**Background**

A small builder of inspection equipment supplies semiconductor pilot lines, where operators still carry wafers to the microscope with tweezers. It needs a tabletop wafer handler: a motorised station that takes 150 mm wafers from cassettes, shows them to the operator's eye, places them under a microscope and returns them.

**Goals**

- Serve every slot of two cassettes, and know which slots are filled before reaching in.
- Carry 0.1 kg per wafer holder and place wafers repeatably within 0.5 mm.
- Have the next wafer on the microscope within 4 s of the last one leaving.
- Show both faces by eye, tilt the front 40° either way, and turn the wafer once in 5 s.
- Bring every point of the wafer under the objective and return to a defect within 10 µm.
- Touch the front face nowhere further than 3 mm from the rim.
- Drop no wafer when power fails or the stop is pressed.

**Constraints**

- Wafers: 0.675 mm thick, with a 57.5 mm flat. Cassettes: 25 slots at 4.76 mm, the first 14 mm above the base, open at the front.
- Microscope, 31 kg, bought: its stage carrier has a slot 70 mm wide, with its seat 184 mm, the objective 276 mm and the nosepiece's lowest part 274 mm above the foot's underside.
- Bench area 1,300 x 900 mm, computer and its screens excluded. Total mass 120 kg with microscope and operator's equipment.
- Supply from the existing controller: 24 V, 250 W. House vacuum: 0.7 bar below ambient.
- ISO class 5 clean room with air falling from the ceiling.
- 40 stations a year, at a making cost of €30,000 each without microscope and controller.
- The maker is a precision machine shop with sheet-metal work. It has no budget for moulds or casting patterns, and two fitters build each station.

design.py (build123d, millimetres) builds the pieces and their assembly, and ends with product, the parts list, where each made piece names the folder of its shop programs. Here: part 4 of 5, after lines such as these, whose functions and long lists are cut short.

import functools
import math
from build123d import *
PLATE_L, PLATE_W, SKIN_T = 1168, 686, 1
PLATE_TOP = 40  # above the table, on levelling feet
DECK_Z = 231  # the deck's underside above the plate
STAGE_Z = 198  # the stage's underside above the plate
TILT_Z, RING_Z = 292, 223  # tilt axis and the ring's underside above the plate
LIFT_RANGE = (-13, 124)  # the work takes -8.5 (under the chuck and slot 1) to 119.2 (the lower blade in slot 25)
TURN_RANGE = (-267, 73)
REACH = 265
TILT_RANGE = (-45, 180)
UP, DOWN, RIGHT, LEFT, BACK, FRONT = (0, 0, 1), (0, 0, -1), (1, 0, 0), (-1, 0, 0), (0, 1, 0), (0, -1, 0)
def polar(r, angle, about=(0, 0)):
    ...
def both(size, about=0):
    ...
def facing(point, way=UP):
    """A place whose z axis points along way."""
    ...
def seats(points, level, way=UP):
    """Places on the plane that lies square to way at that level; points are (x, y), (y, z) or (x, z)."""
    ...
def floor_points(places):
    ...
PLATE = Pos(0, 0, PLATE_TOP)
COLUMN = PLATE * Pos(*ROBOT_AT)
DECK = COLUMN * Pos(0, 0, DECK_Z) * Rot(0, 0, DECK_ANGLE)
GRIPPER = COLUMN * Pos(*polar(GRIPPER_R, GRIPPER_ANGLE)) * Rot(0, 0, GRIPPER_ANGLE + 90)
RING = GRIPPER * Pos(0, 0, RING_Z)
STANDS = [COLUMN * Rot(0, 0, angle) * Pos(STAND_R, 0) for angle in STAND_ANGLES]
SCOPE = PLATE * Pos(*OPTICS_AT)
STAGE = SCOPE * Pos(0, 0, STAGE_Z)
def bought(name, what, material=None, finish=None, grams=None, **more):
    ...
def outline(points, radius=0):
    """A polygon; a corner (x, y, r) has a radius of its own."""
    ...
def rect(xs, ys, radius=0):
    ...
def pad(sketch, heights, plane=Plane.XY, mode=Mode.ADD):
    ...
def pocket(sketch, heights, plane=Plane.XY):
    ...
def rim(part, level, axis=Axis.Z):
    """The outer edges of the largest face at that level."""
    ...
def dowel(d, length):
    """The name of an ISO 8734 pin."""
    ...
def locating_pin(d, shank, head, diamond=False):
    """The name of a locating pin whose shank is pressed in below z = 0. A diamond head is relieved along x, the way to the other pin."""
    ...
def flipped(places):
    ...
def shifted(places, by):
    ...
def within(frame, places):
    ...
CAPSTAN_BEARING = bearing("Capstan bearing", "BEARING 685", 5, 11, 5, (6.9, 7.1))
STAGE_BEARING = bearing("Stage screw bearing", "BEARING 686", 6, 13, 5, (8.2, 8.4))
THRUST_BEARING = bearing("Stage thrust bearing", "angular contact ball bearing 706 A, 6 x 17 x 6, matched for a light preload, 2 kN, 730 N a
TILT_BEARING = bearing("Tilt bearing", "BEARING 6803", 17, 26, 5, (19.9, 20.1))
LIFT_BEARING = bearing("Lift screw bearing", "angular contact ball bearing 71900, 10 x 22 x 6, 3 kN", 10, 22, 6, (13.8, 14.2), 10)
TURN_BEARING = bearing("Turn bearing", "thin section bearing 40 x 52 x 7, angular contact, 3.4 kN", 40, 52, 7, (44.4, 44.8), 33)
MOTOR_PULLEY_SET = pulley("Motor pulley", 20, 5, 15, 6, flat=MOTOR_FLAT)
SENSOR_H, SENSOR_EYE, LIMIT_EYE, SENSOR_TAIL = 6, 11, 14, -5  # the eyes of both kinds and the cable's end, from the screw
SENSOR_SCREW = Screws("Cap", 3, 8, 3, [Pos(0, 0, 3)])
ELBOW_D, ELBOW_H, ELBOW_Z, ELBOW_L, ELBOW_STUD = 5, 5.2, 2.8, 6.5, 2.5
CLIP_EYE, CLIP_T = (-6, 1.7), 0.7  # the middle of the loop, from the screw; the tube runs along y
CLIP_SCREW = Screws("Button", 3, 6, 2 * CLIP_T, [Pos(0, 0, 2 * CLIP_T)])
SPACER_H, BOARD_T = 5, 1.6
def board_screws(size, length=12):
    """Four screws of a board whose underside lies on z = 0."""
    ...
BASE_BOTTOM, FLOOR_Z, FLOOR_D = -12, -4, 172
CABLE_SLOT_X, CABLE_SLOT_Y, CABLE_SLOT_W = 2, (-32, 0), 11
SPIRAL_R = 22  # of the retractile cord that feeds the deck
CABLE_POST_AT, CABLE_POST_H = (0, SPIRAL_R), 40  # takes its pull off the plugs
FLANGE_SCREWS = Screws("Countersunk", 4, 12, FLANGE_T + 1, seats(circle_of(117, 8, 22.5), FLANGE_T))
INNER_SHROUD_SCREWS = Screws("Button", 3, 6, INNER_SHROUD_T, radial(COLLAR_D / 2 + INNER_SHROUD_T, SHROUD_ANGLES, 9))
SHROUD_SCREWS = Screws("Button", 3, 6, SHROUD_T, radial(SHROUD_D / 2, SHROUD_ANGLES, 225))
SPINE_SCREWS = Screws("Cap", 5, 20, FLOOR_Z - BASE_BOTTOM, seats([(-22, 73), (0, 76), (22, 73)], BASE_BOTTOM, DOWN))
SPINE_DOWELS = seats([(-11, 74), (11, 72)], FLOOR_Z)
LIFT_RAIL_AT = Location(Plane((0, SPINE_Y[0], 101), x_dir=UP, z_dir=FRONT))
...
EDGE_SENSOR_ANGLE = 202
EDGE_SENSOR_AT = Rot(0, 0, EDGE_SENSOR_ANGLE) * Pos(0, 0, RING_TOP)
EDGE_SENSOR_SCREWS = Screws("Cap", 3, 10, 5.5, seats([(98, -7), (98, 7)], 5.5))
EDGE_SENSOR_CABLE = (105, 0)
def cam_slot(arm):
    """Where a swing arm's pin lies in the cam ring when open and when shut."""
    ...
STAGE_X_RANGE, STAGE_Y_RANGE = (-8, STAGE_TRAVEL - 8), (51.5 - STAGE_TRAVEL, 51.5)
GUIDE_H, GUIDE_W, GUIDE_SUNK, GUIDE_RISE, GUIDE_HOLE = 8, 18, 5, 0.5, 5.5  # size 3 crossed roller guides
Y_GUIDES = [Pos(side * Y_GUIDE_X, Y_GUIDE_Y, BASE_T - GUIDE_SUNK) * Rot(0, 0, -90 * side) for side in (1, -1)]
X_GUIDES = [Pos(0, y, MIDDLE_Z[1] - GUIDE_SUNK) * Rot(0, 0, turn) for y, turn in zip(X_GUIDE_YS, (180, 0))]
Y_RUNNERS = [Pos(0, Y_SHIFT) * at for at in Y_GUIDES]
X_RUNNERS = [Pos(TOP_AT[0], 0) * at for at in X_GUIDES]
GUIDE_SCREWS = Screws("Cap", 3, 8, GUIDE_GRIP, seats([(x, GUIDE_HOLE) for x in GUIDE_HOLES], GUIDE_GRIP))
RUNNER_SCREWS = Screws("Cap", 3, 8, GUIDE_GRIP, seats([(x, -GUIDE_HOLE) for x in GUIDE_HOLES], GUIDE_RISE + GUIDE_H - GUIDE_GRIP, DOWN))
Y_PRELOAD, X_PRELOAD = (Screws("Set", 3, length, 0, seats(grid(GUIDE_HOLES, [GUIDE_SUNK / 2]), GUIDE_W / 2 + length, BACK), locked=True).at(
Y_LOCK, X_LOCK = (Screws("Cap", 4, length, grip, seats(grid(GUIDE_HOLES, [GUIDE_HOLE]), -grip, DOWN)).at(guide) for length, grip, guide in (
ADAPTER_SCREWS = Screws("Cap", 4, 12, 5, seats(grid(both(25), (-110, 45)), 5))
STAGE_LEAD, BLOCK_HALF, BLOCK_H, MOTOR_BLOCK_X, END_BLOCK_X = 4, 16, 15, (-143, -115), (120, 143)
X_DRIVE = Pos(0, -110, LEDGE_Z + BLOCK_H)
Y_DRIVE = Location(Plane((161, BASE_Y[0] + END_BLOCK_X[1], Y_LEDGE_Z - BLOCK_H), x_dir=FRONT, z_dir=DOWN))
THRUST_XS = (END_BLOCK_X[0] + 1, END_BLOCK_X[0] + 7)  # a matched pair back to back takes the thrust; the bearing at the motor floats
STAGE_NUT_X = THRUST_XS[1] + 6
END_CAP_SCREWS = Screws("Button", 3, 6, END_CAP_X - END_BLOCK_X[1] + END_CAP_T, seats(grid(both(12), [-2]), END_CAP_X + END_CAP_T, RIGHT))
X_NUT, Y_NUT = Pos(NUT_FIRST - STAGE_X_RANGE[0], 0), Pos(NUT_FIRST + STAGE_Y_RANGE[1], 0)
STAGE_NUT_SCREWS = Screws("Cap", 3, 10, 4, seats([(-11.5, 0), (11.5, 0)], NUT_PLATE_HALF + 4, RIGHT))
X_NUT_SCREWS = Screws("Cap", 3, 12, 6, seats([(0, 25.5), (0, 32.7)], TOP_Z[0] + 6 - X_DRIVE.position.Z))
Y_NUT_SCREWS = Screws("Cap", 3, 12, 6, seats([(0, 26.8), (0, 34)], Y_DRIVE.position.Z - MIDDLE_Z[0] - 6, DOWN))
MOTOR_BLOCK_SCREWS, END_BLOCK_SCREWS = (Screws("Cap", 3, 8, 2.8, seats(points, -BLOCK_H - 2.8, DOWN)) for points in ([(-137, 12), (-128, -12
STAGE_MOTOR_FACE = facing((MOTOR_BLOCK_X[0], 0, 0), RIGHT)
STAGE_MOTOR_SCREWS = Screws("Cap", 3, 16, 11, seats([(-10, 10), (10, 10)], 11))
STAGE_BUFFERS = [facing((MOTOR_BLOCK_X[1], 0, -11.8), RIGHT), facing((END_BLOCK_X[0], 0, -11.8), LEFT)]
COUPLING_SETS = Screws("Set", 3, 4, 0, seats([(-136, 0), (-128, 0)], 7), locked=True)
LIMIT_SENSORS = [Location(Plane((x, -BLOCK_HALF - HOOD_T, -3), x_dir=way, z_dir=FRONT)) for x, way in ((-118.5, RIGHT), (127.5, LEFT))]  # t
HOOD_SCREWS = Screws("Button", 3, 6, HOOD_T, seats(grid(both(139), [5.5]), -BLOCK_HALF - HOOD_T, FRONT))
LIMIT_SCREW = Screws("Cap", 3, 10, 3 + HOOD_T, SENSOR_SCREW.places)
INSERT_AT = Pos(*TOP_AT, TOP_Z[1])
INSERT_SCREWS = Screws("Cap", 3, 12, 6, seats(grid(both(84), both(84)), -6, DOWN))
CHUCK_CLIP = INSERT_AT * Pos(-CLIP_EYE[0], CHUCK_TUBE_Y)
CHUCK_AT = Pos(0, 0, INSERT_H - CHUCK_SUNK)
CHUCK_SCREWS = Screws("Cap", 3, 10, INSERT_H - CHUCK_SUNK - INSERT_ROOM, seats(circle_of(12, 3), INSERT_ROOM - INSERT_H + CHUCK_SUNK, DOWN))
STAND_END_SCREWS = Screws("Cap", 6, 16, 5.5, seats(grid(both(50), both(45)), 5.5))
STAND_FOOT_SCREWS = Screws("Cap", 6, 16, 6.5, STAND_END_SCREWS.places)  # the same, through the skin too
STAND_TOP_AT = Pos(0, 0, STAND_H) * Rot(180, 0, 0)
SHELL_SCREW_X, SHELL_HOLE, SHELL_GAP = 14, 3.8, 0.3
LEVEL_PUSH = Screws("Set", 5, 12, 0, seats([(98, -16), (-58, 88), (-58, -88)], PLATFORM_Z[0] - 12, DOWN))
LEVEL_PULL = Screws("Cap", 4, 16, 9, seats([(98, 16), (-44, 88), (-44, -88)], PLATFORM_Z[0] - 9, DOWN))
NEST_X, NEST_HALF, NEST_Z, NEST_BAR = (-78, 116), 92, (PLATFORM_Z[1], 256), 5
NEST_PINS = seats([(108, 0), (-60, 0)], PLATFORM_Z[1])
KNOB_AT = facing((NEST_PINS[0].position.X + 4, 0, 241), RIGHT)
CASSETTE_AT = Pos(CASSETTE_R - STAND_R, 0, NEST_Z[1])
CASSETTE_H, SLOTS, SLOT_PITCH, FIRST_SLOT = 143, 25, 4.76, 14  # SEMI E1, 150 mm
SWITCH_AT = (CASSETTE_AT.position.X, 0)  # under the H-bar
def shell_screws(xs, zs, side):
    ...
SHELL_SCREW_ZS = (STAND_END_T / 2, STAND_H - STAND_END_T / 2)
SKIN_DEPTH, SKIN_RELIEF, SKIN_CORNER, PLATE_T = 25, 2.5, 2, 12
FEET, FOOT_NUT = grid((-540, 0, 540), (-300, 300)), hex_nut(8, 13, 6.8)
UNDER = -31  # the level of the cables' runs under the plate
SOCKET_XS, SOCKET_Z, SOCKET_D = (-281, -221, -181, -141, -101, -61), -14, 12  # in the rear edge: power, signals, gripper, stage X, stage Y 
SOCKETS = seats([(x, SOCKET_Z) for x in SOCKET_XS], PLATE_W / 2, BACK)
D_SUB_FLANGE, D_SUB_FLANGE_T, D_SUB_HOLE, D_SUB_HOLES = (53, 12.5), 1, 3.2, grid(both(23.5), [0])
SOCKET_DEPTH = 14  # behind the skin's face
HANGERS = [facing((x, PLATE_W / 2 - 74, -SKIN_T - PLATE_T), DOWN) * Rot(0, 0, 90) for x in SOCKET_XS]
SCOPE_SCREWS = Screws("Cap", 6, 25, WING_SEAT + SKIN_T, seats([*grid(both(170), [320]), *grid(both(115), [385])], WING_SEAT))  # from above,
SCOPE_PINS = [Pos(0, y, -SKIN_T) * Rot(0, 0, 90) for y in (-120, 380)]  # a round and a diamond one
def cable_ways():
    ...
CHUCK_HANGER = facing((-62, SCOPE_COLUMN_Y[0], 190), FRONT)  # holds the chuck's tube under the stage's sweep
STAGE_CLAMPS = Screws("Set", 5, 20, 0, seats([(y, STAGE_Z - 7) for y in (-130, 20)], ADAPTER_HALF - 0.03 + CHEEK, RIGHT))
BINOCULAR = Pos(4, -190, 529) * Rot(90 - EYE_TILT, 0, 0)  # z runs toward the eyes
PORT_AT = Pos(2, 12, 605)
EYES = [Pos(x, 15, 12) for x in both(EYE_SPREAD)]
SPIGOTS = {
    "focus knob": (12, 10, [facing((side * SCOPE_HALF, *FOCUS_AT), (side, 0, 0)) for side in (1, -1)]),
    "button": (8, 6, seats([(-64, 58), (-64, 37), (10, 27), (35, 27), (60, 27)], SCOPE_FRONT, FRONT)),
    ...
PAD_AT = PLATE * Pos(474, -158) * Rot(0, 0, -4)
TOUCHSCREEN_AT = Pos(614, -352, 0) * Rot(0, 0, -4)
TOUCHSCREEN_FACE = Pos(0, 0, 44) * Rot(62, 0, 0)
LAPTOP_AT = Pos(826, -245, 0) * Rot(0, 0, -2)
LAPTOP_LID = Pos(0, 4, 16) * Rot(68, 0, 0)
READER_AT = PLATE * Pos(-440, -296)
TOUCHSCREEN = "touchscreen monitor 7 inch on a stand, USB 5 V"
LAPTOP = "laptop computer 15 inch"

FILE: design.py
@bought("Touchscreen glass", TOUCHSCREEN, "glass", "#a9cdf5 plastic", 40)
def make_touchscreen_glass():
    with BuildPart() as glass:
        pad(rect(both(47), (28, 190)), (-1, -0.2), Plane(TOUCHSCREEN_FACE))
    return glass.part


@bought("Laptop", LAPTOP, "ABS", "#202226 plastic", 2000)
def make_laptop():
    with BuildPart() as case:
        pad(rect(both(165), (-220, 12), 8), (0, 18))
        pad(rect(both(165), (0, 200), 6), (-7, 0), Plane(LAPTOP_LID))
        pocket(rect(both(154), (18, 188)), (-1, 0), Plane(LAPTOP_LID))
        pad(Sketch() + [rect(both(8, 19 * k), both(8, -45 - 19 * row)) for k in range(-7, 8) for row in range(5)], (18, 19.5))
    return case.part


@bought("Laptop screen", LAPTOP, "glass", "#3d7fd6 plastic", 150)
def make_laptop_screen():
    with BuildPart() as glass:
        pad(rect(both(154), (18, 188)), (-1, -0.2), Plane(LAPTOP_LID))
    return glass.part


@bought("Barcode reader", "hand-held barcode reader, USB 5 V", "ABS", "black plastic", 170)
def make_barcode_reader():
    with BuildPart() as reader:
        pad(outline([(-8, 0), (24, 0, 4), (26, 40, 30), (-14, 96, 16), (-44, 70, 14), (-30, 36, 20)]), both(30), Plane.XZ)
        fillet([e for y in both(30) for e in rim(reader, y, Axis.Y) if e.center().Z > 0.1], 3)
        pad(outline([(-26, 44), (-30, 74), (-132, 42, 12), (-142, 0), (-118, 0), (-116, 16, 6)]), both(16), Plane.XZ)
    return reader.part


# ======================================================================================================
# Where each copy sits, what it moves with, and the order in which it goes in
# ======================================================================================================
PLACES, BODIES, JOINS = {}, {"frame": []}, []


def point(frame, *at):
    return [round(c, 3) for c in (frame * Pos(*at)).position]


def dowelled(holes):
    """A piece's tolerances: its two dowel holes are held close to each other."""
    return {"features": [{"at": point(at, 0, 0, -3), "position": 0.015} for at in holes]}


def heading(frame, way=UP):
    return [round(c, 6) + 0.0 for c in (frame * Pos(*way)).position - frame.position]


class Bench:
    """A place where pieces are put together; places and ways are in its frame."""

    def __init__(self, name, frame, body="frame"):
        self.name, self.frame, self.body, self.steps = name, frame, body, []

    def copy(self, name, place, body=None):
        PLACES.setdefault(name, []).append(self.frame * place)
        BODIES.setdefault(body or self.body, []).append(copy := f"{name}-{len(PLACES[name])}")
        return copy

    def step(self, copies, way, travel, **more):
        self.steps.append({"put": copies, **({"from": heading(self.frame, way), "travel": travel} if self.steps else {}), **more})

    def put(self, name, place=Location(), way=UP, travel=60, body=None, join=None, **more):
        copy = self.copy(name, place, body)
        self.step([copy], way, travel, **more)
        if join:
            JOINS.append([copy, *join])
        return copy

    def each(self, name, places, travel=40, body=None, join=None, back=False, **more):
        """Copies that go in along their own z axes."""
        copies, ways = [self.copy(name, place, body) for place in places], {}
        for copy, place in zip(copies, places):
            ways.setdefault(tuple(heading(place, DOWN if back else UP)), []).append(copy)
        for way, some in ways.items():
            self.step(some, way, travel, **more)
        JOINS.extend([copy, *join] for copy in copies if join)
        return copies

    def screw(self, screws, body=None, **more):
        return self.each(screws.name, screws.places, screws.length + 15, body, **more)

    def pins(self, d, length, places, sunk, into, body=None):
        return self.each(dowel(d, length), shifted(places, -sunk), length + 10, body, (into, "press"))

    def locate(self, d, shank, head, places, into):
        """A round and a diamond pin, which need no exact pitch."""
        for place, diamond in zip(places, (False, True)):
            self.each(locating_pin(d, shank, head, diamond), [place], join=(into, "press"))

    def unit(self, parts, way=UP, travel=60):
        """The parts of a bought unit, each as (name, place, body)."""
        copies = [self.copy(*part) for part in parts]
        self.step(copies, way, travel)
        return copies

    def bearing(self, name, place, turning, way, seat=None):
        """Gives both rings; the outer one is pressed into its seat."""
        rings = self.unit([(f"{name} inner ring", place, turning), (f"{name} outer ring", place, None)], way, 30)
        if seat:
            JOINS.append([rings[1], seat, "press"])
        return rings

    def motor(self, name, place, turning, way=None, travel=60):
        return self.unit([(name, place, None), (f"{name} shaft", place, turning)], way or heading(place, DOWN), travel)

    def wheel(self, name, place, set_screw, body, way):
        copy = self.put(name, place, way, 40, body)
        self.screw(set_screw.at(place), body)
        return copy

    def belt(self, name, place=Location()):
        copy = self.copy(name, place)
        self.steps.append({"put": [copy], "in_place": "wound"})
        return copy

    def sensors(self, kind, places, screw=SENSOR_SCREW):
        self.each(f"{kind} sensor", places)
        self.screw(screw.at(*places))

    def clips(self, places):
        self.each("Tube clip", places)
        self.screw(CLIP_SCREW.at(*places))

    def board(self, name, size, place, screws=None):
        self.each("Spacer sleeve", [place * Pos(x, y, -SPACER_H) for x, y in board_screws(size).points()])
        self.put(name, place)
        self.screw((screws or board_screws(size)).at(place))

    def take(self, other, way=UP, travel=80, **more):
        self.steps.append({"group": other.name, "steps": other.steps})
        self.step([f"@{other.name}"], way, travel, **more)


def pressed(shaft, *rings):
    JOINS.extend([ring, shaft, "press"] for ring in rings)


JOINTS, COUPLES, STOPS, LOOPS, DRIVES = [], [], [], [], []


def joint(name, kind, on, frame, way=UP, moves=None, **more):
    JOINTS.append({"name": name, "type": kind, "on": on, "moves": moves or name, "at": point(frame, 0, 0, 0), "axis": heading(frame, way), **more})


def belted(follows, drive, wheel, driver, belt, **more):
    COUPLES.append({"follows": follows, "drive": drive, "between": [wheel, driver], "belt": belt, **more})


def stopped(name, ends, pairs):
    STOPS.extend({"joint": name, "at": end, "between": list(pair)} for end, pair in zip(ends, pairs))


def driven(name, by, rated, peak, speed, **more):
    DRIVES.append({"joint": name, "by": by, "rated": rated, "peak": peak, "speed": speed, **more})


def build_lift_drive():
    screw = Bench("lift screw", COLUMN, "lift")
    rod, nut = screw.unit([("Lift ball screw", BEARING_CAP_AT, "lift screw"), ("Lift ball nut", NUT_AT, None)])
    screw.put("Lift nut bracket", way=DOWN, travel=90)
    screw.screw(NUT_SCREWS.at(NUT_AT))
    drive = Bench("lift drive", COLUMN)
    bridge = drive.put("Lift bridge")
    pressed(rod, *[drive.bearing(LIFT_BEARING, BEARING_CAP_AT * Pos(0, 0, z), "lift screw", UP, bridge)[0] for z in (-12, -6)])
    drive.put("Bearing cap", BEARING_CAP_AT)
    drive.screw(BEARING_CAP_SCREWS.at(BEARING_CAP_AT))
    drive.take(screw, travel=50)
    drive.put("Lift lock nut", BEARING_CAP_AT * Pos(0, 0, -18), DOWN, body="lift screw")
    large = drive.wheel("Lift screw pulley", Pos(*BALL_SCREW_AT, LIFT_BELT_Z), LIFT_PULLEY_SET, "lift screw", DOWN)
    servo = drive.motor("Lift motor", LIFT_MOTOR_FACE, "lift motor")
    drive.screw(LIFT_MOTOR_SCREWS.at(LIFT_MOTOR_FACE))
    small = drive.wheel("Motor pulley", Pos(*LIFT_MOTOR_AT, LIFT_BELT_Z), MOTOR_PULLEY_SET, "lift motor", DOWN)
    belt = drive.belt("Lift belt", Pos(*BALL_SCREW_AT, LIFT_BELT_Z) * Rot(0, 0, -90))
    joint("lift", "slide", "frame", COLUMN * LIFT_RAIL_AT, RIGHT, range=list(LIFT_RANGE))
    joint("lift screw", "hinge", "frame", COLUMN * BEARING_CAP_AT)
    joint("lift motor", "hinge", "frame", COLUMN * LIFT_MOTOR_FACE, DOWN)
    COUPLES.append({"follows": "lift screw", "drive": "lift", "ratio": -360 / LIFT_LEAD, "between": [rod, nut], "unit": True})
    belted("lift motor", "lift screw", small, large, belt)
    driven("lift", servo, 220, 250, 120, brake=True)  # the peak is what the amplifier's 3 A give
    return drive


def fit_lift_stop(bench, place):
    stop = bench.put("Lift stop", place, heading(place, FRONT))
    bench.screw(LIFT_STOP_SCREWS.at(place))
    return stop, *bench.each("Lift buffer", flipped([place]), 20)


def build_spine():
    slide = Bench("lift carriage", COLUMN, "lift")
    slide.pins(4, 12, CAP_DOWELS, 6, slide.put("Lift carriage"))
    riding_stop, riding_buffer = fit_lift_stop(slide, RIDING_STOP_AT)
    bench = Bench("spine", COLUMN)
    spine = bench.put("Spine")
    bench.put("Lift rail", LIFT_RAIL_AT, FRONT)
    bench.screw(LIFT_RAIL_SCREWS)
    for z in LIFT_BLOCK_ZS:
        bench.put("Lift block", LIFT_RAIL_AT * Pos(z - LIFT_RAIL_AT.position.Z, 0), UP, 220, "lift")
    bench.sensors("Home", LIFT_SENSORS)
    stopped("lift", LIFT_RANGE, [(riding_buffer, "Column base-1"), (riding_stop, fit_lift_stop(bench, TOP_STOP_AT)[1])])
    bench.take(slide, FRONT)
    bench.screw(CARRIAGE_SCREWS, "lift")
    bench.pins(4, 12, flipped(SPINE_DOWELS), 6, spine)
    return bench


def build_turn_unit():
    mount = Bench("turn drive", COLUMN * TURN_MOUNT_AT, "lift")
    mount.put("Turn motor mount")
    servo = mount.motor("Turn motor", Location(), "turn motor")
    mount.screw(TURN_MOTOR_SCREWS)
    small = mount.wheel("Turn motor pulley", Pos(0, 0, TURN_BELT_Z - TURN_MOUNT_Z), TURN_MOTOR_PULLEY_SET, "turn motor", UP)
    bench = Bench("turn unit", COLUMN, "lift")
    housing = bench.put("Turn housing")
    bench.bearing(TURN_BEARING, Pos(0, 0, HOUSING_Z[0]), "deck", DOWN, housing)
    bench.put("Turn spacer", body="deck")
    bench.bearing(TURN_BEARING, Pos(0, 0, HOUSING_Z[1] - 7), "deck", UP, housing)
    cap = bench.put("Column cap")
    bench.screw(HOUSING_SCREWS)
    bench.put("Turn sensor", TURN_SENSOR, join=(cap, "glue"))
    spindle = bench.put("Turn spindle", SPINDLE_AT, travel=80, body="deck")
    large = bench.wheel("Turn pulley", Pos(0, 0, TURN_BELT_Z), TURN_PULLEY_SET, "deck", DOWN)
    bench.put("Turn lock nut", Pos(0, 0, SPINDLE_END), DOWN, body="deck")
    bench.put("Spindle grommet", SPINDLE_AT, DOWN, 30, "deck", (spindle, "press"))
    bench.take(mount, DOWN)
    belt = bench.belt("Turn belt", Pos(0, 0, TURN_BELT_Z) * Rot(0, 0, TURN_MOTOR_ANGLE))
    bench.screw(TURN_MOUNT_SCREWS.at(TURN_MOUNT_AT))
    joint("turn", "hinge", "lift", COLUMN * Pos(0, 0, HOUSING_Z[1]), moves="deck", range=list(TURN_RANGE))
    joint("turn motor", "hinge", "lift", COLUMN * TURN_MOUNT_AT)
    belted("turn motor", "turn", small, large, belt)
    driven("turn", servo, 2.4, 4.5, 180)
    return bench


def build_column():
    bench = Bench("column", COLUMN)
    bench.put("Slot grommet", join=(bench.put("Column base"), "press"))  # its own rubber holds it
    bench.put("Cable post", Pos(*CABLE_POST_AT, FLOOR_Z))
    bench.each("Exhaust fan", [FAN_AT])
    bench.screw(FAN_SCREWS.at(FAN_AT))
    bench.board("Robot board", ROBOT_BOARD, ROBOT_BOARD_AT)
    bench.put("Vacuum manifold", MANIFOLD_AT)
    bench.screw(MANIFOLD_SCREWS.at(MANIFOLD_AT))
    bench.take(build_lift_drive())
    bench.screw(BRIDGE_SCREWS)
    bench.take(build_spine(), travel=230)
    bench.screw(SPINE_SCREWS)
    bench.screw(NUT_BRACKET_SCREWS, "lift")
    bench.put("Inner shroud", travel=240)
    bench.screw(INNER_SHROUD_SCREWS)
    bench.take(build_turn_unit(), travel=180)
    bench.screw(CAP_SCREWS, "lift")
    bench.put("Outer shroud", travel=230, body="lift")
    bench.screw(SHROUD_SCREWS, "lift")
    return bench


ARMS = {1: "upper", -1: "lower"}
ARM = DECK * Pos(ARM_X, 0)


def lid_place(side, z):
    """A lid is turned over for the lower arm."""
    return Pos(0, 0, z + LID_SUNK) * (Location() if side > 0 else Pos(0, 0, LID_T) * Rot(0, 180, 180))


def build_deck():
    bench = Bench("deck", DECK, "deck")
    tray = bench.put("Deck tray")
    bench.put(dowel(TURN_STOP_D, 12), TURN_STOP_AT, DOWN, 20, join=(tray, "press"))
    bench.sensors("Home", REACH_SENSORS)
    bench.board("Deck board", DECK_BOARD, DECK_BOARD_AT, DECK_BOARD_SCREWS)
    bench.clips(TUBE_CLIPS)
    for (side, name), rail, drive in zip(ARMS.items(), REACH_RAILS, REACH_DRIVES):
        arm, reach = f"{name} arm", f"{name} reach"
        block = bench.unit([("Reach rail", rail, None), ("Reach block", rail * Pos(-REACH / 2, 0), arm)])[1]
        bench.screw(REACH_RAIL_SCREWS.at(rail), aside={block: heading(DECK, (12.5, 0, 0))})
        front = Bench(f"{name} drive", DECK * drive, "deck")
        front.put("Motor ear")
        servo = front.motor("Reach motor", REACH_MOTOR_FACE, f"{name} motor")
        front.screw(REACH_MOTOR_SCREWS.at(REACH_MOTOR_FACE))
        wheel_at = Location(Plane((0, BELT_Y, PULLEY_Z), x_dir=UP, z_dir=FRONT))
        wheel = front.wheel("Motor pulley", wheel_at, MOTOR_PULLEY_SET, f"{name} motor", BACK)
        back = Bench(f"{name} idler", DECK * drive, "deck")
        back.put("Idler ear", Pos(REACH_SPAN, 0))
        idler_at = facing((REACH_SPAN, BELT_Y, PULLEY_Z), BACK)
        idler = back.unit([("Reach idler", idler_at, f"{name} idler"), ("Reach idler sleeve", idler_at, None)], BACK)[0]
        back.each(IDLER_NUT, [facing((REACH_SPAN, IDLER_NUT_Y, PULLEY_Z), FRONT)])
        back.screw(IDLER_SCREW)
        for group, screws in zip((front, back), EAR_SCREWS):
            bench.take(group)
            bench.screw(screws.at(drive))
        slide = Bench(f"{name} carrier", ARM, arm)
        bar = slide.put(f"{name.title()} carrier")
        slide.put("Carrier lid", lid_place(side, CARRIER_Z[0]), DOWN, join=(bar, "glue"))
        slide.each("Hose elbow", [elbow_place(side)])
        bench.take(slide)
        bench.screw(block_screws(side, False).at(Pos(ARM_X, 0)), arm)
        belt = bench.belt("Reach belt", drive * Location(Plane((0, BELT_Y, PULLEY_Z), x_dir=RIGHT, z_dir=BACK)))
        clamp = bench.put("Belt clamp", Pos(ARM_X, 0, CARRIER_Z[1]) * Rot(0, 0, 90 - 90 * side), body=arm)
        bench.screw(block_screws(side, True).at(Pos(ARM_X, 0)), arm)
        buffers = [bench.unit([("Reach stop pin", at, None), ("Reach buffer", at, None)])[1] for at in REACH_STOPS[side]]  # once the belt is taut: one stands before the idler's screw
        stopped(reach, (0, REACH), [(bar, sleeve) for sleeve in buffers])
        joint(reach, "slide", "deck", DECK * rail, RIGHT, arm, range=[0, REACH])
        joint(f"{name} motor", "hinge", "deck", DECK * drive * wheel_at, (0, 0, -side))
        joint(f"{name} idler", "hinge", "deck", DECK * drive * idler_at, (0, 0, side))
        belted(f"{name} motor", reach, wheel, clamp, belt, ratio=360 / 40)
        belted(f"{name} idler", f"{name} motor", idler, wheel, belt)
        driven(reach, servo, 11, 24, 500)
    return bench


def finish_deck(station):
    cover = Bench("deck cover", DECK, "deck")
    cover.put("Deck cover")
    cover.put("Mapping sensor", MAPPER_AT)
    cover.screw(MAPPER_SCREWS.at(MAPPER_AT))
    station.take(cover)
    for screws in COVER_SCREWS:
        station.screw(screws.at(*REACH_DRIVES).at(DECK), "deck")
    squeezed = (LID_SUNK - O_RING_SEAT[1]) / 2  # the middle of an O-ring, from the joint's face
    for side in (-1, 1):
        name, frame = ARMS[side], ARM * Pos(0, 0, ARM_Z[side])
        hand = Bench(f"{name} blade", frame * BLADE_AT, f"{name} arm")
        blade = hand.put("Blade")
        hand.put("Blade lid", lid_place(1, 0), DOWN, join=(blade, "glue"))
        arm = Bench(f"{name} bracket", frame, f"{name} arm")
        bar = arm.put(f"{name.title()} bracket")
        arm.put("Bracket lid", lid_place(side, 0), DOWN, join=(bar, "glue"))
        arm.screw(plug_screws(side))
        arm.put("O-ring", Pos(PORT_X, 0, BRACKET_T - BLADE_T + squeezed))
        arm.take(hand)
        arm.put("Blade clamp")
        arm.screw(BLADE_SCREWS)
        station.put("O-ring", frame * Pos(RISER_X, side * PORT_Y, squeezed), body=f"{name} arm")
        station.take(arm)
        station.screw(riser_screws(side).at(frame), f"{name} arm")
    return blade


def build_swing_arm(k):
    arm, spindle = f"swing arm {k + 1}", f"capstan {k + 1}"
    stack = Bench(f"spindle {k + 1}", RING * SPINDLES[k], arm)
    stack.put("Capstan spindle", body=spindle)
    upper = stack.bearing(CAPSTAN_BEARING, Pos(0, 0, SWING_ARM_Z[1] - 5), spindle, DOWN)[1]
    stack.put("Bearing spacer", way=DOWN, body=spindle)
    lower = stack.bearing(CAPSTAN_BEARING, Pos(0, 0, LOW_BEARING_Z), spindle, DOWN)[1]
    stack.put("Washer M3", Pos(0, 0, LOW_BEARING_Z - WASHER_T), DOWN, body=spindle)
    stack.screw(SPINDLE_SCREW, spindle)
    bench = Bench(arm, RING * SWING_ARMS[k], arm)
    lever = bench.put("Swing arm")
    bench.pins(3, 8, [facing((CAM_PIN_L, 0, SWING_ARM_Z[0]), DOWN)], 5.2, lever)
    bench.take(stack)
    JOINS.extend([ring, lever, "glue"] for ring in (upper, lower))  # bonded where they settle, so that nothing strains the balls
    joint(arm, "hinge", "ring", RING * SWING_ARMS[k] * Pos(0, 0, SWING_ARM_Z[1]))
    joint(spindle if k else "spin", "hinge", arm, RING * SPINDLES[k] * Pos(0, 0, SWING_ARM_Z[1]), moves=spindle)
    a, b = cam_slot(SWING_ARMS[k])
    LOOPS.append({"between": ["cam ring", arm], "type": "slot", "at": point(RING, a.X, a.Y, CAM_Z[1] - 1), "axis": list(UP), "along": heading(RING, tuple((b - a).normalized()))})
    return bench

def build_ring():
    bench = Bench("ring", RING, "ring")
    base = bench.put("Ring base")
    bench.pins(3, 10, HUB_DOWELS, 5, base)
    stepper = bench.motor("Spin motor", SPIN_MOTOR_AT, "spin motor", UP)
    bench.screw(SPIN_MOTOR_SCREWS.at(SPIN_MOTOR_AT))
    sheave_at = SPIN_MOTOR_AT * Pos(0, 0, -RING_FLOOR)
    sheave = bench.wheel("Spin sheave", sheave_at, SPIN_SHEAVE_SET, "spin motor", UP)
    seat = Bench("spring seat", RING, "ring")
    seat.pins(4, 20, [facing((SPRING_X, SPRING_Y[0], SPRING_Z), BACK)], 6, seat.put("Spring seat"))
    cam = Bench("cam", RING, "cam ring")
    ring = cam.put("Cam ring")
    cam.pins(4, 10, [facing((SPRING_X, SPRING_Y[1], SPRING_Z), FRONT)], 5, ring)
    cam.put("Closing spring", facing((SPRING_X, SPRING_Y[0], SPRING_Z), BACK), FRONT, 20, "ring")
    cam.take(seat, FRONT, 20)
    bench.take(cam)
    bench.screw(SPRING_SEAT_SCREWS)
    for k, at in enumerate(ROLLERS):
        name = f"cam roller {k + 1}"
        roller = bench.unit([("Cam roller", Pos(*at), name), ("Cam roller stud", Pos(*at), None)])[0]
        joint(name, "hinge", "ring", RING * Pos(*at, ROLLER_Z[1]))
        COUPLES.append({"follows": name, "drive": "cam ring", "between": [roller, ring], "friction": True})
    bench.each("Spacer sleeve", shifted(CAM_SENSORS, -SPACER_H))
    bench.sensors("Limit", CAM_SENSORS, CAM_SENSOR_SCREW)
    actuator = bench.unit([("Grip actuator", Location(), None), ("Grip actuator rod", Location(), "grip rod")])
    bench.screw(ACTUATOR_SCREWS)
    for k in range(len(SWING_ARMS)):
        bench.take(build_swing_arm(k))
    bench.each("Arm pivot", seats(floor_points(SWING_ARMS), RING_FLOOR))
    idlers = [bench.put("Belt idler", Pos(*at), body=f"belt idler {k + 1}") for k, at in enumerate(IDLERS)]
    bench.each("Idler pivot", seats(IDLERS, RING_FLOOR), 50)
    long, short = bench.belt("Capstan belt"), bench.belt("Spin belt")
    bench.put("Ring cover")
    bench.screw(RING_SCREWS)
    bench.put("Edge sensor", EDGE_SENSOR_AT)
    bench.screw(EDGE_SENSOR_SCREWS.at(EDGE_SENSOR_AT))
    for k, at in enumerate(SPINDLES):
        bench.put("Capstan", at, body=f"capstan {k + 1}")
        bench.screw(CAPSTAN_SCREW.at(at), f"capstan {k + 1}")
        if k:
            belted(f"capstan {k + 1}", "spin", f"Capstan spindle-{k + 1}", "Capstan spindle-1", long)
    hub = Bench("hub", GRIPPER, "ring")
    hub.pins(3, 10, [facing((HUB_X[0], 0, TILT_Z - TILT_STOP_R), LEFT)], 6, hub.put("Tilt hub"))
    shaft = hub.put("Tilt shaft", TILT_AXIS, LEFT)
    hub.put("Shaft liner", TILT_AXIS, LEFT, join=(shaft, "press"))
    hub.screw(SHAFT_SCREWS.at(TILT_AXIS))
    bench.take(hub)
    bench.screw(HUB_SCREWS)
    joint("grip", "slide", "ring", RING * Pos(ACTUATOR_X, ACTUATOR_Y[1], ACTUATOR_Z), FRONT, "grip rod", range=[0, ACTUATOR_STROKE])  # without the lost motion
    joint("cam ring", "hinge", "ring", RING * Pos(0, 0, CAM_Z[1]))
    LOOPS.append({"between": ["cam ring", "grip rod"], "type": "slot", "at": point(RING, ACTUATOR_X, ROD_END_Y, CAM_Z[1] - 1), "axis": list(UP), "along": heading(RING, (*polar(1, LUG_ANGLE), 0))})
    joint("spin motor", "hinge", "ring", RING * SPIN_MOTOR_AT)
    belted("spin motor", "spin", sheave, "Capstan spindle-1", short)
    for k, (idler, at) in enumerate(zip(idlers, IDLERS)):
        joint(f"belt idler {k + 1}", "hinge", "ring", RING * Pos(*at, CORD_ZS[0]))
        belted(f"belt idler {k + 1}", "spin", idler, "Capstan spindle-1", long)
    driven("grip", actuator, 40, 45, 20)
    driven("spin", stepper, 0.02, 0.03, 620)
    return bench


def build_gripper():
    tower = Bench("upright", GRIPPER)
    upright = tower.put("Upright")
    cartridge = tower.put("Tilt cartridge", TILT_AXIS, RIGHT)
    tower.screw(CARTRIDGE_SCREWS.at(TILT_AXIS))
    tower.bearing(TILT_BEARING, TILT_AXIS * Pos(0, 0, CARTRIDGE_X[0]), "ring", LEFT, cartridge)
    tower.put("Tilt spacer", TILT_AXIS, RIGHT, body="ring")
    tower.bearing(TILT_BEARING, TILT_AXIS * Pos(0, 0, CARTRIDGE_X[1] - 5), "ring", RIGHT, cartridge)
    tower.sensors("Limit", [TILT_SENSOR], TILT_SENSOR_SCREW)
    drive = Bench("tilt drive", GRIPPER)
    stepper = drive.motor("Tilt motor", TILT_MOTOR_FACE, "tilt motor")
    small = drive.wheel("Tilt motor pulley", TILT_MOTOR_PULLEY_AT, TILT_MOTOR_PULLEY_SET, "tilt motor", LEFT)
    tower.take(drive, RIGHT)
    tower.screw(TILT_MOTOR_SCREWS.at(TILT_MOTOR_FACE))
    tower.each("Box pillar", seats(PILLARS, BOX_X[0], RIGHT))
    tower.screw(PILLAR_SCREWS[0])
    bench = Bench("gripper", GRIPPER)
    foot = bench.put("Gripper foot")
    bench.pins(4, 12, UPRIGHT_DOWELS, 6, foot)
    bench.locate(6, PIN_SHANK, PIN_HEAD, FOOT_PINS, foot)
    bench.board("Gripper board", GRIPPER_BOARD, GRIPPER_BOARD_AT)
    bench.take(tower)
    bench.screw(UPRIGHT_SCREWS)
    joint("tilt motor", "hinge", "frame", GRIPPER * TILT_MOTOR_FACE, DOWN)
    joint("tilt", "hinge", "frame", GRIPPER * TILT_AXIS * Pos(0, 0, UPRIGHT_X[1]), moves="ring", range=list(TILT_RANGE))
    belted("tilt motor", "tilt", small, "Tilt pulley-1", "Tilt belt-1")
    driven("tilt", stepper, 2, 3.3, 90, brake=True)
    return bench


def finish_gripper(station):
    station.take(build_ring(), heading(GRIPPER, RIGHT), 40)
    outward = heading(GRIPPER, LEFT)
    station.put("Tilt pulley", GRIPPER * TILT_AXIS, outward, 30, "ring")
    station.put("Tilt lock nut", GRIPPER * TILT_AXIS * Pos(0, 0, TILT_NUT_X - 5), outward, 30, "ring")
    station.belt("Tilt belt", GRIPPER * Location(Plane((TILT_BELT_X + 0.3, 0, TILT_Z), x_dir=DOWN, z_dir=RIGHT)))
    station.put("Upright cover", GRIPPER, outward, 20)
    station.screw(UPRIGHT_COVER_SCREWS.at(GRIPPER))
    box = Bench("box", GRIPPER)
    box.put("Box end", way=RIGHT, join=(box.put("Box hood"), "weld"))
    station.take(box, heading(GRIPPER, RIGHT), 130)
    station.screw(PILLAR_SCREWS[1].at(GRIPPER))


def build_screw_drive(axis, frame, nut_at, fixed, ends):
    name, along = f"stage {axis}", facing((0, 0, 0), RIGHT)
    bench, turning = Bench(f"{name} drive", STAGE * frame, fixed), f"{name} screw"
    rod, nut = bench.unit([("Stage ball screw", along, turning), ("Stage ball nut", nut_at * along, name)])
    plate = bench.put(f"{axis} nut plate", nut_at, LEFT, 110, name)
    bench.screw(STAGE_NUT_SCREWS.at(nut_at), name)
    pressed(rod, bench.bearing(STAGE_BEARING, along * Pos(0, 0, MOTOR_BLOCK_X[1] - 6.3), turning, LEFT)[0])
    near, far = Bench(f"{name} motor block", STAGE * frame, fixed), Bench(f"{name} end block", STAGE * frame, fixed)
    near.put("Motor block")
    buffers = near.each("Buffer", STAGE_BUFFERS[:1])
    near.put("Coupling", way=LEFT, body=turning)
    servo = near.motor("Stage motor", STAGE_MOTOR_FACE, turning)
    near.screw(STAGE_MOTOR_SCREWS.at(STAGE_MOTOR_FACE))
    far.put("End block")
    for x in THRUST_XS:
        far.bearing(THRUST_BEARING, along * Pos(0, 0, x), turning, RIGHT)
    buffers += far.each("Buffer", STAGE_BUFFERS[1:])
    bench.take(far, RIGHT)
    bench.put("Stage lock nut", along * Pos(0, 0, STAGE_NUT_X), RIGHT, body=turning)
    bench.put("Thrust spacer", along, RIGHT)
    bench.put("End cap", way=RIGHT)
    bench.screw(END_CAP_SCREWS)
    bench.take(near, LEFT)
    bench.screw(COUPLING_SETS, turning)
    way = RIGHT if axis == "X" else BACK
    sense = 1 if axis == "X" else -1  # the Y screw points to the front
    joint(name, "slide", fixed, STAGE * (X_GUIDES if axis == "X" else Y_GUIDES)[0] * Pos(0, 0, GUIDE_H / 2), RIGHT, range=list(ends))
    JOINTS[-1]["axis"] = list(way)
    joint(turning, "hinge", fixed, STAGE * frame * Pos(END_BLOCK_X[0], 0), RIGHT)
    COUPLES.append({"follows": turning, "drive": name, "ratio": -sense * 360 / STAGE_LEAD, "between": [rod, nut], "unit": True})
    stopped(name, ends, [(plate, buffer) for buffer in buffers[::sense]])
    driven(name, servo, 150, 300, 120)
    return bench


def fit_screw_drive(bench, drive, frame, way):
    bench.take(drive, way)
    for screws in (MOTOR_BLOCK_SCREWS, END_BLOCK_SCREWS):
        bench.screw(screws.at(frame))
    bench.put("Drive hood", frame, way)
    bench.screw(HOOD_SCREWS.at(frame))
    bench.sensors("Limit", within(frame, LIMIT_SENSORS), LIMIT_SCREW)


def lay_rails(bench, guides):
    """The datum rail is screwed down against its wall; the other lies loose until the rollers are in."""
    bench.each("Guide rail", guides[:1])
    bench.screw(GUIDE_SCREWS.at(guides[0]))
    bench.each("Adjusting guide rail", guides[1:])


def build_stage():
    table = Bench("insert", STAGE * INSERT_AT, "stage X")
    table.put("Stage insert")
    table.put("Chuck", CHUCK_AT)
    table.screw(CHUCK_SCREWS.at(CHUCK_AT))
    table.each("Hose barb", flipped([CHUCK_AT]))
    top = Bench("stage top", STAGE, "stage X")
    top.put("Stage top plate")
    top.each("Guide runner", X_RUNNERS, back=True)
    top.screw(RUNNER_SCREWS.at(*X_RUNNERS))
    top.take(table)
    top.screw(INSERT_SCREWS.at(INSERT_AT))
    top.clips([CHUCK_CLIP])
    middle = Bench("stage middle", STAGE, "stage Y")
    middle.put("Stage middle plate")
    middle.each("Guide runner", Y_RUNNERS, back=True)
    middle.screw(RUNNER_SCREWS.at(*Y_RUNNERS))
    lay_rails(middle, X_GUIDES)
    fit_screw_drive(middle, build_screw_drive("X", X_DRIVE, X_NUT, "stage Y", STAGE_X_RANGE), X_DRIVE, UP)
    middle.take(top, LEFT, 320)
    middle.screw(X_PRELOAD)
    middle.screw(X_LOCK)
    middle.screw(X_NUT_SCREWS.at(X_DRIVE * X_NUT), "stage X")
    bench = Bench("stage", STAGE)
    bench.put("Stage adapter")
    bench.put("Stage base")
    bench.screw(ADAPTER_SCREWS)
    lay_rails(bench, Y_GUIDES)
    fit_screw_drive(bench, build_screw_drive("Y", Y_DRIVE, Y_NUT, "frame", STAGE_Y_RANGE), Y_DRIVE, DOWN)
    bench.take(middle, FRONT, 380)
    bench.screw(Y_PRELOAD)
    bench.screw(Y_LOCK)
    bench.screw(Y_NUT_SCREWS.at(Y_DRIVE * Y_NUT), "stage Y")
    return bench


def build_stand(station, k):
    frame = STANDS[k]
    station.put("Stand end", frame)
    station.screw(STAND_FOOT_SCREWS.at(frame))
    head = Bench(f"platform {k + 1}", frame)
    head.put("Platform base")
    head.put("Stand end", STAND_TOP_AT, DOWN)
    head.screw(STAND_END_SCREWS.at(STAND_TOP_AT))
    head.screw(LEVEL_PUSH)
    head.put("Platform")
    head.screw(LEVEL_PULL)
    head.put("Cassette switch", Pos(*SWITCH_AT, NEST_Z[1]))
    nest = Bench(f"nest {k + 1}", frame)
    nest.locate(8, NEST_Z[1] - NEST_Z[0], 12, flipped(NEST_PINS), nest.put("Cassette nest"))
    head.take(nest)
    head.each("Nest knob", [KNOB_AT])
    halves = [frame, frame * Rot(0, 0, 180)]
    for level, z in enumerate(SHELL_SCREW_ZS):
        if level:
            station.take(head, travel=40)
        for half in halves:
            if not level:
                station.put("Stand shell", half, travel=30)
            for side in (1, -1):
                station.screw(shell_screws([SHELL_SCREW_X], [z], side).at(half))


def build_microscope():
    """The parts of the bought microscope."""
    seated = {name: places for name, (_, _, places) in SPIGOTS.items()}
    parts = {
        **{name: [Location()] for name in ("stand", "stage carrier", "display", "tube", "nosepiece")},
        **{name: seated[name] for name in ("focus knob", "button", "thumb wheel", "handle")},
        **{name: within(BINOCULAR, seated[name]) for name in ("hinge cap", "eyepiece")},
        "binocular": [BINOCULAR], "camera tube": [PORT_AT], "camera plug": [PORT_AT],
        "eye lens": [BINOCULAR * eye * seated["eye lens"][0] for eye in EYES],
    }
    fixed = {  # windows are bonded, and caps and plugs are pushed in
        "display": ("stand", "glue"), "eye lens": ("eyepiece", "glue"), "button": ("stand", "press"), "hinge cap": ("binocular", "press"), "camera plug": ("camera tube", "press"),
    }
    for name, (carrier, join) in fixed.items():
        JOINS.extend([f"Microscope {name}-{k + 1}", f"Microscope {carrier}-{k % len(parts[carrier]) + 1}", join] for k in range(len(parts[name])))
    return [(f"Microscope {name}", SCOPE * place, None) for name, places in parts.items() for place in places]


def build_station():
    station = Bench("station", Location())
    plate = station.put("Baseplate", PLATE)
    station.put("Baseplate skin", PLATE, join=(plate, "glue"))
    station.each("Cable bush", within(PLATE, seats(cable_ways(), 0)), join=(plate, "press"))
    power, *fittings = within(PLATE, SOCKETS)
    posts = within(power, seats(D_SUB_HOLES, 0))
    station.each("Power socket", [power], 15, back=True)
    station.each("Jack post", posts)
    station.each("Nut M3", shifted(flipped(posts), SKIN_T + D_SUB_FLANGE_T), 18)
    for name, place in zip(("Panel socket", "Gripper socket", "Stage socket", "Stage socket", "Vacuum inlet"), fittings):
        station.each(name, [place])
    station.each("Panel nut", shifted(flipped(fittings), SKIN_T), 18)
    station.each("Cable hanger", within(PLATE, HANGERS), join=(plate, "glue"))
    for k, at in enumerate(FEET):
        foot = Bench(f"foot {k + 1}", Pos(*at))
        foot.put("Levelling foot")
        foot.put(FOOT_NUT, facing((0, 0, PLATE_TOP - SKIN_T - PLATE_T), DOWN), travel=30)
        station.take(foot, DOWN, 40)
    station.take(build_column())
    station.screw(FLANGE_SCREWS.at(COLUMN))
    station.take(build_gripper())
    station.screw(FOOT_TOP_SCREW.at(GRIPPER))
    station.screw(FOOT_SCREWS.at(GRIPPER))
    finish_gripper(station)
    for k in range(len(STANDS)):
        build_stand(station, k)
    station.take(build_deck())
    station.screw(DECK_SCREWS.at(DECK), "deck")
    blade = finish_deck(station)
    for name, place in (("Joystick pad", PAD_AT), ("Barcode reader", READER_AT)):
        station.put(name, place, travel=20, join=("Baseplate skin-1", "rests"))
    station.locate(6, PIN_SHANK, PIN_HEAD, within(SCOPE, SCOPE_PINS), plate)
    stand = station.unit(build_microscope(), travel=400)[0]
    station.screw(SCOPE_SCREWS.at(SCOPE))
    station.each("Cable hanger", [SCOPE * CHUCK_HANGER], join=(stand, "glue"))
    station.take(build_stage(), FRONT, 450)
    station.screw(STAGE_CLAMPS.at(STAGE * Pos(0, 0, -STAGE_Z)))
    station.put("Wafer", ARM * Pos(WAFER_X, 0, ARM_Z[1] + BRACKET_T) * Rot(0, 0, -55), body="upper arm", join=(blade, "rests"))
    load = Bench("full cassette", STANDS[0] * CASSETTE_AT)
    cassette = load.put("Cassette", join=("Cassette nest-1", "rests"))
    wafers = load.unit([("Wafer", Pos(0, 0, FIRST_SLOT + number * SLOT_PITCH), None) for number in range(1, SLOTS)], LEFT, 160)
    JOINS.extend([wafer, cassette, "rests"] for wafer in wafers)
    station.take(load)
    station.put("Cassette", STANDS[1] * CASSETTE_AT, join=("Cassette nest-2", "rests"))
    station.unit([("Laptop", LAPTOP_AT, None), ("Laptop screen", LAPTOP_AT, None)])
    station.unit([("Touchscreen", TOUCHSCREEN_AT, None), ("Touchscreen glass", TOUCHSCREEN_AT, None)])
    return station


STATION = build_station()


# ======================================================================================================
# Cables and vacuum tubes
# ======================================================================================================
CABLES = []
JACKET, LEAD, TUBE = "black rubber", "grey plastic", "#58a8e0 plastic"
PLUG_H = 10  # a plug's top above its board's underside
SIDE_PLUG_Z = 5  # the middle of a plug that enters from the board's edge


def on(body, frame, *corners, r=0):
    return [(body, (frame * Pos(*at)).position, r) for at in corners]


def cable(d, finish, *legs, bend=3.4):
    """A cable along straight runs. Where there is room a bend has its corner's radius, or that many diameters."""
    bodies, corners, radii = zip(*[corner for leg in legs for corner in leg])
    runs = [b - a for a, b in zip(corners, corners[1:])]
    wanted = [0, *[(r or bend * d) * math.tan(math.radians(a.get_angle(b) / 2)) for a, b, r in zip(runs, runs[1:], radii[1:])], 0]
    share = [min(1, run.length / max(a + b, 1e-9)) for run, a, b in zip(runs, wanted, wanted[1:])]
    cuts = [0, *[want * min(a, b) for want, a, b in zip(wanted[1:], share, share[1:])], 0]
    through = []
    for k, run in enumerate(runs):
        way = run.normalized()
        ends = [(bodies[k], corners[k] + way * cuts[k]), (bodies[k + 1], corners[k + 1] - way * cuts[k + 1])]
        through += [[body, [round(c, 2) for c in at], [round(c, 3) for c in way]] for body, at in ends[run.length - cuts[k] - cuts[k + 1] < 0.5:]]
    CABLES.append({"d": d, "finish": finish, "through": through})


def plug(frame, at, rise):
    """Up from a plug on a board."""
    return on("frame", frame, (*at, PLUG_H), (*at, PLUG_H + rise))


def robot_plug(name, rise):
    return plug(COLUMN * ROBOT_BOARD_AT, ROBOT_PLUGS[name], rise)


def gripper_plug(name, rise):
    return plug(GRIPPER * GRIPPER_BOARD_AT, GRIPPER_PLUGS[name], rise)


def deck_plug(name, run):
    """From a sensor's plug rearward over the deck's board."""
    x, y = DECK_PLUGS[name]
    return on("deck", DECK * DECK_BOARD_AT, (x, y, PLUG_H), (x - run, y, PLUG_H))


def edge_plug(name, run):
    """Straight out of a plug at an edge of the deck's board."""
    x, y = DECK_PLUGS[name]
    return on("deck", DECK * DECK_BOARD_AT, *[(math.copysign(DECK_BOARD[0] / 2 + out, x), y, SIDE_PLUG_Z) for out in (0, run)])


def tail(body, sensor, length=6):
    """Into the end of a home sensor."""
    return on(body, sensor, (SENSOR_TAIL - length, 0, SENSOR_H / 2), (SENSOR_TAIL, 0, SENSOR_H / 2))


def from_socket(k):
    x, y = SOCKET_XS[k], PLATE_W / 2 - SOCKET_DEPTH
    return on("frame", PLATE, (x, y, SOCKET_Z), (x, y - 10, SOCKET_Z), (x, y - 40, UNDER), (x, y - 76, UNDER))


def rising(frame, at, top):
    """From under the plate up through a hole."""
    return on("frame", frame, (*at, UNDER), (*at, top))


def coil(frame, r, heights, quarters, upper, lower="frame"):
    """A retractile coil, wound clockwise from the corner at 45 degrees; its far end moves with the upper body."""
    corners = [(*polar(r * math.sqrt(2), 45 - 90 * k), heights[0] + (heights[1] - heights[0]) * k / quarters) for k in range(quarters + 1)]
    return on(lower, frame, corners[0], r=r) + on(upper, frame, *corners[1:], r=r)


SPIRAL_Z = (FLOOR_Z + CABLE_POST_H, 114)
SPIRAL_LAYERS = {"deck": 2, 1: -1.5, -1: -3.5}  # the deck's cable and both tubes are bonded side by side, and open and wind as one cord


def up_the_spiral(line, level):
    """Through the tie on the post, round the spiral, and through the spindle's grommet up to that level in the deck."""
    turns = coil(COLUMN, SPIRAL_R, [z + SPIRAL_LAYERS[line] for z in SPIRAL_Z], 18, "deck")
    body, last, _ = turns.pop()
    return [*turns, (body, last, 16), *on("deck", DECK, (*SPINDLE_WAYS[line], SPINDLE_END - DECK_Z - 16), (*SPINDLE_WAYS[line], level))]


def wire_column():
    for k, (name, y) in enumerate((("power", -24), ("signals", -17))):
        cable(5, JACKET, from_socket(k), rising(COLUMN, (CABLE_SLOT_X, y), PLUG_H + 16), robot_plug(name, 15)[::-1], bend=3)
    inlet = MANIFOLD_AT * Pos(*MANIFOLD_INLET)
    cable(4, TUBE, from_socket(5), on("frame", COLUMN * inlet, (0, 60, UNDER - inlet.position.Z), (0, 14, UNDER - inlet.position.Z), (0, 14, 0), (0, 0, 0)), bend=3)
    cable(2.5, LEAD, robot_plug("manifold", 14), on("frame", COLUMN * MANIFOLD_AT, (-28, 12, 29), (-28, -5, 29), (-17, -5, 29)))
    for side in both(1):  # the fan's two wires
        x, z = CABLE_SLOT_X + side, BASE_BOTTOM - 6 - side
        cable(1.2, LEAD, plug(COLUMN * ROBOT_BOARD_AT * Pos(side, 0), ROBOT_PLUGS["fan"], 7), on("frame", COLUMN, (x, 2.5, 18), (x, 2.5, z), (FAN_AT.position.X + FAN_SIZE / 2, 2.5, z)))
    x, y = LIFT_MOTOR_AT
    cable(3, JACKET, robot_plug("lift motor", 9), on("frame", COLUMN, (-76, -8, 20), (-68, -44, 20), (-44, -62, 46), (x, -62, 46), (x, -62, 126), (x, y - 15, 126)))
    for name, sensor, x in zip(("lift bottom", "lift top"), LIFT_SENSORS, (-44, -39)):
        cable(1.5, LEAD, robot_plug(name, 8), on("frame", COLUMN, (x, 56, 19), (x, 63, sensor.position.Z + 12)), tail("frame", COLUMN * sensor, 7))
    turn_motor, end = COLUMN * TURN_MOUNT_AT, TURN_MOUNT_Z - sum(length for _, length in TURN_MOTOR_STEPS)
    under = COLUMN * Pos(*floor_points([TURN_MOUNT_AT])[0]) * Rot(0, 0, -90)  # its lead has a small coil of its own there, outside the spiral
    cable(3, JACKET, robot_plug("turn motor", 9), coil(under, 9, (20, 54), 27, "lift"), on("lift", under, (8, 8, 56), (8, 8, end), r=9))
    cable(1.5, LEAD, on("lift", turn_motor, (0, 15, -36), (0, 40, -36), (0, 40, 34)), on("lift", COLUMN, (18, -48, 197)), on("lift", COLUMN * TURN_SENSOR, (0, 0, -TURN_SENSOR_L - 8), (0, 0, -TURN_SENSOR_L)))
    for k, (stand, y) in enumerate(zip(STANDS, (-6, -1))):
        cable(3, JACKET, on("frame", stand, (*SWITCH_AT, NEST_Z[1] - 26), (*SWITCH_AT, 150), (0, 0, 60), (0, 0, UNDER)), rising(COLUMN, (CABLE_SLOT_X, y), 22 + 3 * k), robot_plug(f"cassette {k + 1}", 11 + 3 * k)[::-1])

def wire_deck():
    entry, over = (DECK_BOARD_AT.position.Z + z for z in (SIDE_PLUG_Z, PLUG_H))
    rise = SPIRAL_Z[0] + SPIRAL_LAYERS["deck"] - ROBOT_BOARD_AT.position.Z - PLUG_H
    cable(5, JACKET, robot_plug("deck", rise), up_the_spiral("deck", entry), edge_plug("deck", 10)[::-1], bend=3.2)
    cable(2.5, JACKET, edge_plug("lower motor", 14), on("deck", DECK * REACH_DRIVES[1], (22, -14, PULLEY_Z), (11, -14, PULLEY_Z)))
    back = [(116, 5, over), (94, 5, over), (52, -14, over), (34, -14, over), (14, -14, PULLEY_Z)]
    cable(2.5, JACKET, edge_plug("upper motor", 22), on("deck", DECK, *back), on("deck", DECK * REACH_DRIVES[0], (11, -14, PULLEY_Z)))
    cable(2, LEAD, deck_plug("mapper", 38), on("deck", DECK, (14, 14, 14), (-70, 14, 14), (*MAPPER_CABLE, 14), (*MAPPER_CABLE, DECK_TOP)))
    for (side, name), sensor, port in zip(ARMS.items(), REACH_SENSORS, MANIFOLD_PORTS):
        x, low, (near, far), y = LEAD_GROOVE_X, GROOVE_FLOOR + 0.8, LEAD_GROOVE_Y, abs(sensor.position.Y)
        run = [(x, near - 3, 8), (x, near + 5, low), (x, far - 6, low), (x, y, 9), (x - 12, y, 8)]
        cable(1.5, LEAD, deck_plug(f"{name} home", DECK_BOARD_AT.position.X - x), on("deck", DECK, *sided(run, side)), tail("deck", DECK * sensor))
        level, clipped, low, high = SPIRAL_Z[0] + SPIRAL_LAYERS[side], DECK_FLOOR + CLIP_EYE[1], GROOVE_FLOOR + 1, CARRIER_Z[1] + ELBOW_Z
        supply = on("frame", COLUMN * MANIFOLD_AT, (port, 7, 20), (port, 7, level - FLOOR_Z)) + on("frame", COLUMN, (-31, -28, level), (-31, SPIRAL_R, level))
        fixed = [(TUBE_X, 16, clipped), (TUBE_X, 27, clipped), (TUBE_X, 33, low), *[(*at, low) for at in TUBE_GROOVE[1:-1]]]
        apex = -ELBOW_L - (high - low) / 2
        cable(2, TUBE, supply, up_the_spiral(side, clipped), on("deck", DECK, *sided(fixed, side)),
              on(f"{name} arm", ARM, *[(apex, side * LOOP_Y, z) for z in (low, high)], (-ELBOW_L + 0.5, side * LOOP_Y, high), r=(high - low) / 2), bend=3)


def wire_gripper():
    cable(4, JACKET, from_socket(2), on("frame", PLATE, (-20, 100, UNDER)), rising(GRIPPER, FOOT_CABLE_AT, 43), gripper_plug("supply", 15)[::-1])
    cable(2.5, LEAD, gripper_plug("tilt motor", 16), on("frame", GRIPPER, (-76, 36, TILT_MOTOR_Z), (-76, 21.3, TILT_MOTOR_Z)))
    cable(2, LEAD, gripper_plug("brake", 36), on("frame", GRIPPER, (-49, 18.5, TILT_MOTOR_Z)))
    behind, (y, z) = UPRIGHT_X[0] + 1.5, UPRIGHT_CABLE_AT
    ends = {
        "spin motor": [(-116, 3, 22), (-115, 46, 22), (*polar(10, 210, floor_points([SPIN_MOTOR_AT])[0]), 22)],
        "actuator": [(-116, -3, 28), (-113, -42, 32), (-113, -42, ACTUATOR_Z + ACTUATOR_HALF)],
        "open": [(-116.5, 2, 19), (-116.5, 30, 14), (-116.5, 37, 14), (-111, 37, 14)],
        "shut": [(-114.5, 0, 24), (-108.4, 6, 24), (-108.4, 6, RING_FLOOR + SPACER_H + SENSOR_H)],
        "edge": [(-114.5, -2, 28), (*polar(EDGE_SENSOR_CABLE[0], EDGE_SENSOR_ANGLE), 28), (*polar(EDGE_SENSOR_CABLE[0], EDGE_SENSOR_ANGLE), RING_TOP)],
    }
    # Behind the shaft the ring's leads lie loose in a loop that winds up as it tilts. Their crimped ends are threaded first, and then go into the plugs.
    for k, (name, end) in enumerate(ends.items()):
        (u, v), r = polar(1.6, 72 * k), 17 + 1.55 * k
        loop = on("frame", GRIPPER, (behind, r, TILT_Z + r), r=r) + on("ring", GRIPPER, (behind, -r, TILT_Z + r), r=r) + on("ring", GRIPPER, *[(behind, at, TILT_Z + 3 - r) for at in (-r, u)], (behind, u, TILT_Z + v))
        cable(1.5, LEAD, gripper_plug(name, z - 28 + v), on("frame", GRIPPER, (UPRIGHT_X[1] + 6, y + u, z + v), (behind, y + u, z + v), (behind, y + 2 * k - 4, 110), (behind, r, TILT_Z - 50)), loop,
              on("ring", GRIPPER, (HUB_CABLE_X + 1.5 + v / 2, u, TILT_Z + v)), on("ring", RING, (HUB_CABLE_X + 1.5 + v / 2, u, 9), (end[0][0], u, 9), *end))
    x = UPRIGHT_INSIDE - SENSOR_H / 2
    cable(1.5, LEAD, gripper_plug("tilt sensor", z - 32), on("frame", GRIPPER, (UPRIGHT_X[1] + 6, y + 2, z - 4), (x - 4, y + 2, z - 4), (behind + 1, y + 6, 100), (behind + 1, 0, 190), (x, 0, 220)), tail("frame", GRIPPER * TILT_SENSOR))
